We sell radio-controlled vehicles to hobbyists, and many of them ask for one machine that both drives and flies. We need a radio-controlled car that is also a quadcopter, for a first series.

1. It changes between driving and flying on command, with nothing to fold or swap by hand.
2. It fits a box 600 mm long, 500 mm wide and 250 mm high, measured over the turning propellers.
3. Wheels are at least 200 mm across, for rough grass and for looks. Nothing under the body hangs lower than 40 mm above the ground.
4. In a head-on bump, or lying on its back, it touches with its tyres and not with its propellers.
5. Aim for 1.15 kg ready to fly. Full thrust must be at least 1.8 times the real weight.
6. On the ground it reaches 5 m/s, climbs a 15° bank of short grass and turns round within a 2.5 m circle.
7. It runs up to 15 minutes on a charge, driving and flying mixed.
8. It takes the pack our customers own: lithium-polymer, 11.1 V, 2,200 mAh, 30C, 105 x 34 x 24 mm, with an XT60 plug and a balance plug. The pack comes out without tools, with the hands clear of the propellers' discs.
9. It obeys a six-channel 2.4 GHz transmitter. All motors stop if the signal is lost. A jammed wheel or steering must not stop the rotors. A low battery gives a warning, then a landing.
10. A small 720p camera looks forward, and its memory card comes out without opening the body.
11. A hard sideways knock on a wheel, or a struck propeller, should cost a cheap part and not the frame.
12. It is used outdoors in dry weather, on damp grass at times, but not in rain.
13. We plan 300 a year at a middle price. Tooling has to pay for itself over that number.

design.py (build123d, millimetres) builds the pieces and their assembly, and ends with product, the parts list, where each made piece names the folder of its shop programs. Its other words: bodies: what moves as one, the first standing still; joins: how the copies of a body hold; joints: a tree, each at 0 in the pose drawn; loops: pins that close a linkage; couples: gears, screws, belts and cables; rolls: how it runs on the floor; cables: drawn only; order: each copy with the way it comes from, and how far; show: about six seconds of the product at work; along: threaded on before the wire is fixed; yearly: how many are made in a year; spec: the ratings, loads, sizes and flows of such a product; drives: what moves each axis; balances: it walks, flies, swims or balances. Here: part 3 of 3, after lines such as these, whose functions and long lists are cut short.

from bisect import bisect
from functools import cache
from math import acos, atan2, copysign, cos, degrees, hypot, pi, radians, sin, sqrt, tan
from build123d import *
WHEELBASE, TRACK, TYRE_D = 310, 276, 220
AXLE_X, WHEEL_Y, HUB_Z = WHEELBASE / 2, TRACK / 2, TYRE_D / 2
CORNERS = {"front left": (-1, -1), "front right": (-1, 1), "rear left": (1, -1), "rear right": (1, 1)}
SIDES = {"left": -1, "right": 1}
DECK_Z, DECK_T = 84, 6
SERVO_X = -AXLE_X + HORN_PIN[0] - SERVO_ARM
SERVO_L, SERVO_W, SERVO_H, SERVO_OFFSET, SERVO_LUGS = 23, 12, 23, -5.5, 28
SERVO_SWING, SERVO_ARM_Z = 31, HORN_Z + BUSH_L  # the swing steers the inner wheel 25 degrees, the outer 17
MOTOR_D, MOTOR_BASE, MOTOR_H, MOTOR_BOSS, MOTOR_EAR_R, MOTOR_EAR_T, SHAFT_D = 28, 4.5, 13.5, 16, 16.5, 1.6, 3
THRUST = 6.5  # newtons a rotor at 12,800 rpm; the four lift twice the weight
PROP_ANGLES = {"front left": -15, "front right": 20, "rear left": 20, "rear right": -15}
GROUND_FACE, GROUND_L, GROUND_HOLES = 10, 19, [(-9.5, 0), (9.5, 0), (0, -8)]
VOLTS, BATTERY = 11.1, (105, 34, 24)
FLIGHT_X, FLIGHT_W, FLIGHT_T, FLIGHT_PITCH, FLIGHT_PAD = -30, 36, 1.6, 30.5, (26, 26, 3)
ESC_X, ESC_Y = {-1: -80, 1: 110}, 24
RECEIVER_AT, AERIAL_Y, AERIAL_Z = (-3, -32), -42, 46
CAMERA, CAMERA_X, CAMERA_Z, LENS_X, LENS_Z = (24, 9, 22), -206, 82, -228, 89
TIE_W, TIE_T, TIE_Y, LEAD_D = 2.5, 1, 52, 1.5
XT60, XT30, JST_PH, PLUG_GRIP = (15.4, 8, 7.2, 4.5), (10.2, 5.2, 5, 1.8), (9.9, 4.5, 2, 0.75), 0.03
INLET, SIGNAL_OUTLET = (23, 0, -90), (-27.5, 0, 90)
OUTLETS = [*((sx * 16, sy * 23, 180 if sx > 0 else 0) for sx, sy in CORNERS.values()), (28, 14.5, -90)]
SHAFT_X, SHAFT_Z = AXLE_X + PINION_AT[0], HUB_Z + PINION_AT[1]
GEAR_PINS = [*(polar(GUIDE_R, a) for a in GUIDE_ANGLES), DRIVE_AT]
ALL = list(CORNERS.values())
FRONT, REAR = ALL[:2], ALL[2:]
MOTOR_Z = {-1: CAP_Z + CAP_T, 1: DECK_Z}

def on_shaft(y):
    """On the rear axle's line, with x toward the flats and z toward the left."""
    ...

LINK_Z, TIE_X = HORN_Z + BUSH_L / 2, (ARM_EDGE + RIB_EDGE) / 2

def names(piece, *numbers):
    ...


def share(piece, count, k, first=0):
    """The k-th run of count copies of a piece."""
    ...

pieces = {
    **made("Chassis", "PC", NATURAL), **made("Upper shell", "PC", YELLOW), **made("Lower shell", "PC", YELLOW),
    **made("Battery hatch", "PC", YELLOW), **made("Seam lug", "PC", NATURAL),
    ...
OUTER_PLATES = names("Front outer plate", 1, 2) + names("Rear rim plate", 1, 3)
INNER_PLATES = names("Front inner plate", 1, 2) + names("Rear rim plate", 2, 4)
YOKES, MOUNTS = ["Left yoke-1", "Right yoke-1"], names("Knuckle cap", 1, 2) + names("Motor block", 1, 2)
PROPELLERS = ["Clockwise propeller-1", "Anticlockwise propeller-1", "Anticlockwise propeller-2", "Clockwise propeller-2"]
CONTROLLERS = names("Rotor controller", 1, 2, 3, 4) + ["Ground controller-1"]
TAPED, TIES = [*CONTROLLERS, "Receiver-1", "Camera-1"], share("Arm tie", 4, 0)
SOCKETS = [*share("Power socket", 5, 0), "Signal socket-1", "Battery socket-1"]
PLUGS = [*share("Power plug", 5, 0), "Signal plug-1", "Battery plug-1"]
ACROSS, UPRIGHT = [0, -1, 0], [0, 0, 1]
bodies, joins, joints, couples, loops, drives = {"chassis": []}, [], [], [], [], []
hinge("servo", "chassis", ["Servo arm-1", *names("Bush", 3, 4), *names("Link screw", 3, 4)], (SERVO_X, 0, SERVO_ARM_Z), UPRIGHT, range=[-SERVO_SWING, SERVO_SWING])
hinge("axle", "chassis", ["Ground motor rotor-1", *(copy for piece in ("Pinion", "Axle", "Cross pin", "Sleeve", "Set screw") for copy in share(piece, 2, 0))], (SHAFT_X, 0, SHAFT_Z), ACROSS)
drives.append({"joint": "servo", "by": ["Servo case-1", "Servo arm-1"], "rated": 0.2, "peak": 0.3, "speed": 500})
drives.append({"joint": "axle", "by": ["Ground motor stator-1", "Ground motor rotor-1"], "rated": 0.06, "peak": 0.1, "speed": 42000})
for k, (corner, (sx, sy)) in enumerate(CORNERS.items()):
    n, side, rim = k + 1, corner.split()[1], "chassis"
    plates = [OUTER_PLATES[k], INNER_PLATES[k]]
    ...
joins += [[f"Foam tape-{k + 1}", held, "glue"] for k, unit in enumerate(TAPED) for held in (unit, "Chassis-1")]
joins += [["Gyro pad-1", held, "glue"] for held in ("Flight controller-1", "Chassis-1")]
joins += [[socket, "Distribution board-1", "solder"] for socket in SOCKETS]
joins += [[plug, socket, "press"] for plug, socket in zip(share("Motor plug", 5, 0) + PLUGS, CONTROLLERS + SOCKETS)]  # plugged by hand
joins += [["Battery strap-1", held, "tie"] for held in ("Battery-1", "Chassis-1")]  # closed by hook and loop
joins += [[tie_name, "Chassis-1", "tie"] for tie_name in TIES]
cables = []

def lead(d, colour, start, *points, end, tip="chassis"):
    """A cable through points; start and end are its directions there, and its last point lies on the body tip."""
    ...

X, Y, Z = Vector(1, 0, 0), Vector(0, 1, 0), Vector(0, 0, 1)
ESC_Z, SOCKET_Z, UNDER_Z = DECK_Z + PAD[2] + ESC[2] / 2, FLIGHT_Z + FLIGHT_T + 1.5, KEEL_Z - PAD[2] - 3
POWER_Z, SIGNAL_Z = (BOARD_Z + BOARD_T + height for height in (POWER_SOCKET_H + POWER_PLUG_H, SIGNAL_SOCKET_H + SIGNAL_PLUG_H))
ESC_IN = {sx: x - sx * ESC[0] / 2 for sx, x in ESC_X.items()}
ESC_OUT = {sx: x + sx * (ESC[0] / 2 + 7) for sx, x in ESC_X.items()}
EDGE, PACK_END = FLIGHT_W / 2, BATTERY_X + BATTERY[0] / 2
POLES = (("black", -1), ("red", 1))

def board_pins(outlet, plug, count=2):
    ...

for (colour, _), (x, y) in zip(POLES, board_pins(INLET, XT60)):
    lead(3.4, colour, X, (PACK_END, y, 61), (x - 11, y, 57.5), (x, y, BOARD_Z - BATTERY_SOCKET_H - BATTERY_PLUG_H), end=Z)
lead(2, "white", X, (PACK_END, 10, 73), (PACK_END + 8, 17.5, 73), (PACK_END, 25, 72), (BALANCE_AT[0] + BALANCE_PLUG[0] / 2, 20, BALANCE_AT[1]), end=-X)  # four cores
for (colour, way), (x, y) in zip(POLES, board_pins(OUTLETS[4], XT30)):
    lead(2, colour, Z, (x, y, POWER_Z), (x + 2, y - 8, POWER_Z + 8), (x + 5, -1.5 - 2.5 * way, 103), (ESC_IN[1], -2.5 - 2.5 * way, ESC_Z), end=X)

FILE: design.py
for k, (corner, (sx, sy)) in enumerate(CORNERS.items()):
    for (colour, way), (x, y) in zip(POLES, board_pins(OUTLETS[k], XT30)):
        side = sy * (ESC_Y + 2 + 2.5 * way)
        lead(2, colour, Z, (x, y, POWER_Z), (x + 8.5 * sx, side, POWER_Z + 8.5), (ESC_IN[sx] - sx * (7.5 if sx > 0 else 30), side, 101), (ESC_IN[sx], side, ESC_Z), end=sx * X)
    lead(1.2, "white", sy * Y, (FLIGHT_X + 7 * sx, sy * EDGE, SOCKET_Z), (FLIGHT_X + 13 * sx, sy * (EDGE + 5), SOCKET_Z),
         *[(15, sy * (ESC_Y - 5), ESC_Z)] * (sx > 0), (ESC_IN[sx], sy * (ESC_Y - 5), ESC_Z), end=sx * X)
    for colour, way in (("red", 1), ("yellow", 0), ("black", -1)):
        tied = [(sx * (TIE_X + 1.6 * way), sy * (TIE_Y + dy), DECK_Z + LEAD_D / 2) for dy in (-4, 0, 4)]  # beyond the tie they lie slack
        lead(LEAD_D, colour, sx * X, (ESC_OUT[sx], sy * (ESC_Y - 3 * way), ESC_Z), (sx * (141 + way), sy * (30 - 1.8 * way), 87), *tied,
             (sx * (163.5 + 1.8 * way), sy * 84, 86), (sx * (156.5 + 1.8 * way), sy * 106, 88),
             (sx * (AXLE_X + 1.8 * way), sy * (WHEEL_Y - MOTOR_D / 2), MOTOR_Z[sx] + 2), end=sy * Y, tip="chassis" if sx > 0 else f"{corner.split()[1]} steering")
for colour, way in (("red", 1), ("yellow", 0), ("black", -1)):
    lead(LEAD_D, colour, X, (ESC_OUT[1], 3 * way, ESC_Z), (138, 4 + 2 * way, 79), (SHAFT_X - MOTOR_D / 2, GROUND_FACE - 3 + 1.6 * way, SHAFT_Z), end=X)
for colour, s in (("white", -1.1), ("red", 0), ("brown", 1.1)):  # signal, 5 V and return, side by side
    lead(1, colour, X, (FLIGHT_X + EDGE, 7 + s, SOCKET_Z), (25, 11 + s, 87), (79, 12 + s, 87), (ESC_IN[1], 5 + s, ESC_Z), end=X)  # ground controller
    lead(1, colour, -X, (FLIGHT_X - EDGE, s, SOCKET_Z), (SERVO_X + SERVO_OFFSET + SERVO_L / 2, s, DECK_Z + 15), end=-X)  # servo
    lead(1, colour, -X, (FLIGHT_X - EDGE, 7 + s, SOCKET_Z), (-130, 10 + s, 92), (-170, 10 + s, 91), (CAMERA_X + CAMERA[0] / 2, s, LENS_Z), end=-X)  # camera
    lead(1, colour, -Y, (FLIGHT_X + s, -EDGE, SOCKET_Z), (FLIGHT_X + s, s - 35, 84), (RECEIVER_AT[0] - 15, s - 39, UNDER_Z), end=X)  # receiver
for colour, (x, y) in zip(("white", "yellow", "black", "red"), board_pins(SIGNAL_OUTLET, JST_PH, 4)):  # buzzer, battery volts, return, 5 V
    lead(1, colour, Z, (x, y, SIGNAL_Z), (x - 8, y, SIGNAL_Z + 6), (FLIGHT_X + EDGE, 0.6 * y, SOCKET_Z), end=-X)


def put(copies, way=None, travel=20, **more):
    step = {"put": [copies] if isinstance(copies, str) else copies, **more}
    return {**step, "from": list(way), "travel": travel} if way else step


def group(name, *steps):
    return {"group": name, "steps": list(steps)}


def mount_unit(k):
    """A knuckle or a block with its rotor motor, built on the bench, where a straight driver reaches every screw."""
    n = k + 1
    steps = [put(MOUNTS[k]), put(share("Motor insert", 4, k), Z)]
    groups = []
    if ALL[k] in FRONT:
        groups = [group(f"cap {n}", *steps)]
        steps = [put(YOKES[k]), put(f"Horn insert-{n}", Z), put(f"Pivot tongue-{n}", Z), put(f"Kingpin-{n}", Z), put(f"@cap {n}", Z), put(share("Cap screw", 2, k), Z)]
    return [*groups, group(f"mount {n}", *steps, put([f"Rotor motor stator-{n}", f"Rotor motor bell-{n}"], Z, 30), put(share("Motor screw", 4, k), Z))]


def wheel_unit(k):
    """A rim is built on its outer plate. Each gear is pinned as soon as it is in place; the guide gears slide in after the rim is closed."""
    n, r, (sx, sy) = k + 1, k - 1, ALL[k]
    out, pins = sy * Y, share("Rim pin", 6, k)
    groups = [*mount_unit(k), group(f"ring {n}", put(f"Toothed ring-{n}"), put(f"Ring flange-{n}", Y), put(f"Tyre-{n}", Y, 30))]
    steps = [put(OUTER_PLATES[k]), put(share("Post", 4, k), -out), put(share("Rim screw", 4, 2 * k), out), put(f"@ring {n}", -out, 30),
             put(f"Drive gear-{n}", path=[list(8 * Z), list(-30 * out)]), put(pins[-1], out)]
    if sx > 0:
        across = on_shaft(0).x_axis.direction
        groups += [group(f"idler {n}", put(f"Connecting gear-{r}"), put(f"Idler bush-{r}", -out)),
                   group(f"plate {n}", put(INNER_PLATES[k]), put(f"Axle bush-{r}", out), put(f"Axle-{r}", -out, 30), put(f"Pinion-{r}", out), put(f"Cross pin-{r}", across, 10))]
        steps += [put(f"@idler {n}", -out), put(f"Idler pin-{r}", out), put(f"@plate {n}", -out, 30), put(f"Idler clip-{r}", X, 8)]
    else:
        steps += [put(f"@mount {n}", -out, 40), put(share("Yoke pin", 2, k), -out), put(INNER_PLATES[k], -out, 60)]
    steps += [put(share("Rim screw", 4, 2 * k + 1), -out)]
    for gear, pin, (x, z) in zip(share("Guide gear", 5, k), pins, GEAR_PINS):
        steps += [put(gear, path=[list(Vector(-x, 0, -z) * 0.25), list(30 * out)]), put(pin, out)]
    steps += [put(share("Rim clip", 6, k), X, 8)]
    if sx > 0:
        steps += [put(f"@mount {n}", path=[list(25 * Z), list(-40 * out)])]
    return [*groups, group(f"wheel {n}", *steps, put(share("Ear screw", 2, k), out), put(share("Ear nut", 2, k), -out))]


order = [
    group("ground motor", put(["Ground motor stator-1", "Ground motor rotor-1"]), put("Motor bracket-1", Y, 30), put(names("Bracket screw", 1, 2, 3), Y),
          put("Sleeve-1", -Y), put("Sleeve-2", Y), put(names("Set screw", 1, 2), -Z)),
    *(step for k in range(4) for step in wheel_unit(k)),
    group("board", put("Distribution board-1"), put(SOCKETS[:-1], Z), put(SOCKETS[-1], -Z)),
    group("roof", put("Upper shell-1"), put(share("Seam lug", 4, 0), -Z, 30)),
    group("hatch", put("Battery hatch-1"), put(share("Hatch magnet", 4, 0), Z)),
    put("Chassis-1"), put("@ground motor", -Z, 40), put(share("Foot washer", 2, 0), -Z), put(share("Foot screw", 2, 0), -Z),
    put(["Servo case-1"], Z, 30), put("Servo arm-1", -Z), put(share("Servo screw", 2, 0), Z),
    *(step for k, (_, sy) in enumerate(ALL) for step in (put(f"@wheel {k + 1}", sy * Y, 140), put(share("Wheel screw", 2, k), Z))),
    *(step for k, sy in enumerate(SIDES.values()) for step in (
        put(f"Steering link-{k + 1}", X, 60), put(f"Bush-{1 + k}", Z), put(f"Link screw-{1 + k}", Z), put(f"Bush-{3 + k}", -Z), put(f"Link screw-{3 + k}", -Z))),
    put(share("Belly post", 8, 0) + share("Hatch post", 4, 0), -Z),
    put([*share("Foam tape", 5, 0), "Gyro pad-1"], Z), put("Foam tape-6", -Z), put("Foam tape-7", -Y),
    put([*CONTROLLERS, "Flight controller-1"], Z), put("Receiver-1", -Z), put("Camera-1", -Y),
    put(names("Motor plug", 1, 2), -X, 10), put(names("Motor plug", 3, 4, 5), X, 10), put(TIES, in_place="tied"),
    put(share("Low spacer", 4, 0), Z), put("@board", Z, 30), put(share("Stack screw", 4, 0), Z, 30), put(PLUGS[:-1], Z),
    put("@roof", Z, 50), put(share("Shell screw", 12, 0), Z),
    put("Lower shell-1", -Z, 35), put(share("Belly screw", 8, 0) + share("Lug screw", 4, 0) + share("Hatch screw", 4, 0), -Z),
    *(put(f"Propeller adapter-{k + 1}", path=[[0, 0, 15], [0, 40 * sy, 0]]) for k, (_, sy) in enumerate(ALL)),
    *(put(name, (Rot(0, 0, PROP_ANGLES[corner]) * Pos(0, s, 0)).position, 10) for k, corner in enumerate(CORNERS) for name, s in zip(share("Adapter screw", 2, k), (-1, 1))),
    *(put(name, path=[[0, 0, 12], [0, 60 * sy, 0]]) for name, (_, sy) in zip(PROPELLERS, ALL)), put(share("Propeller band", 4, 0), in_place="tied"),
    # The car is whole before it is live: the pack goes in last, through the hatch.
    put("Battery-1", -Z, 40), put("Balance plug-1", -Z, 30), put("Battery strap-1", in_place="tied"), put("Battery plug-1", -Z, 35), put("@hatch", -Z),
]


def rotors(turn):
    """Diagonal rotors turn the same way, so that the torques cancel."""
    return {f"{corner} rotor": -sx * sy * turn for corner, (sx, sy) in CORNERS.items()}


product = {
    "name": "B flying car",
    "yearly": 300,  # a first series
    "pieces": pieces, "bodies": bodies, "joins": joins, "joints": joints, "couples": couples, "loops": loops, "drives": drives,
    "rolls": {"along": [-1, 0, 0], "wheels": [[f"{corner} wheel", f"Tyre-{k + 1}"] for k, corner in enumerate(CORNERS)], "driven_by": "rear left wheel"},
    "balances": True,  # it flies
    "cables": cables,
    "order": order,
    "show": [{"move": {"axle": 900}, "seconds": 0.8, "steady": True},
             {"move": {"axle": 1800, "servo": SERVO_SWING}, "seconds": 0.8, "steady": True},
             {"move": {"axle": 3150, "servo": -SERVO_SWING}, "seconds": 1.2, "steady": True},
             {"move": {"axle": 4050, "servo": 0, **rotors(250)}, "seconds": 0.8, "steady": True},
             {"move": {"axle": 6750, **rotors(2000)}, "seconds": 2.4, "steady": True}],
    "spec": {"size": [WHEELBASE + TYRE_D, None, TYRE_D], "volts": VOLTS, "watts": 100, "run_hours": 0.25,  # the mean of driving and flying
             "grams": 1150,
             "loads": [{"on": f"Rotor motor stator-{n}", "newtons": THRUST, "way": UPRIGHT} for n in (1, 2, 3, 4)]},
}
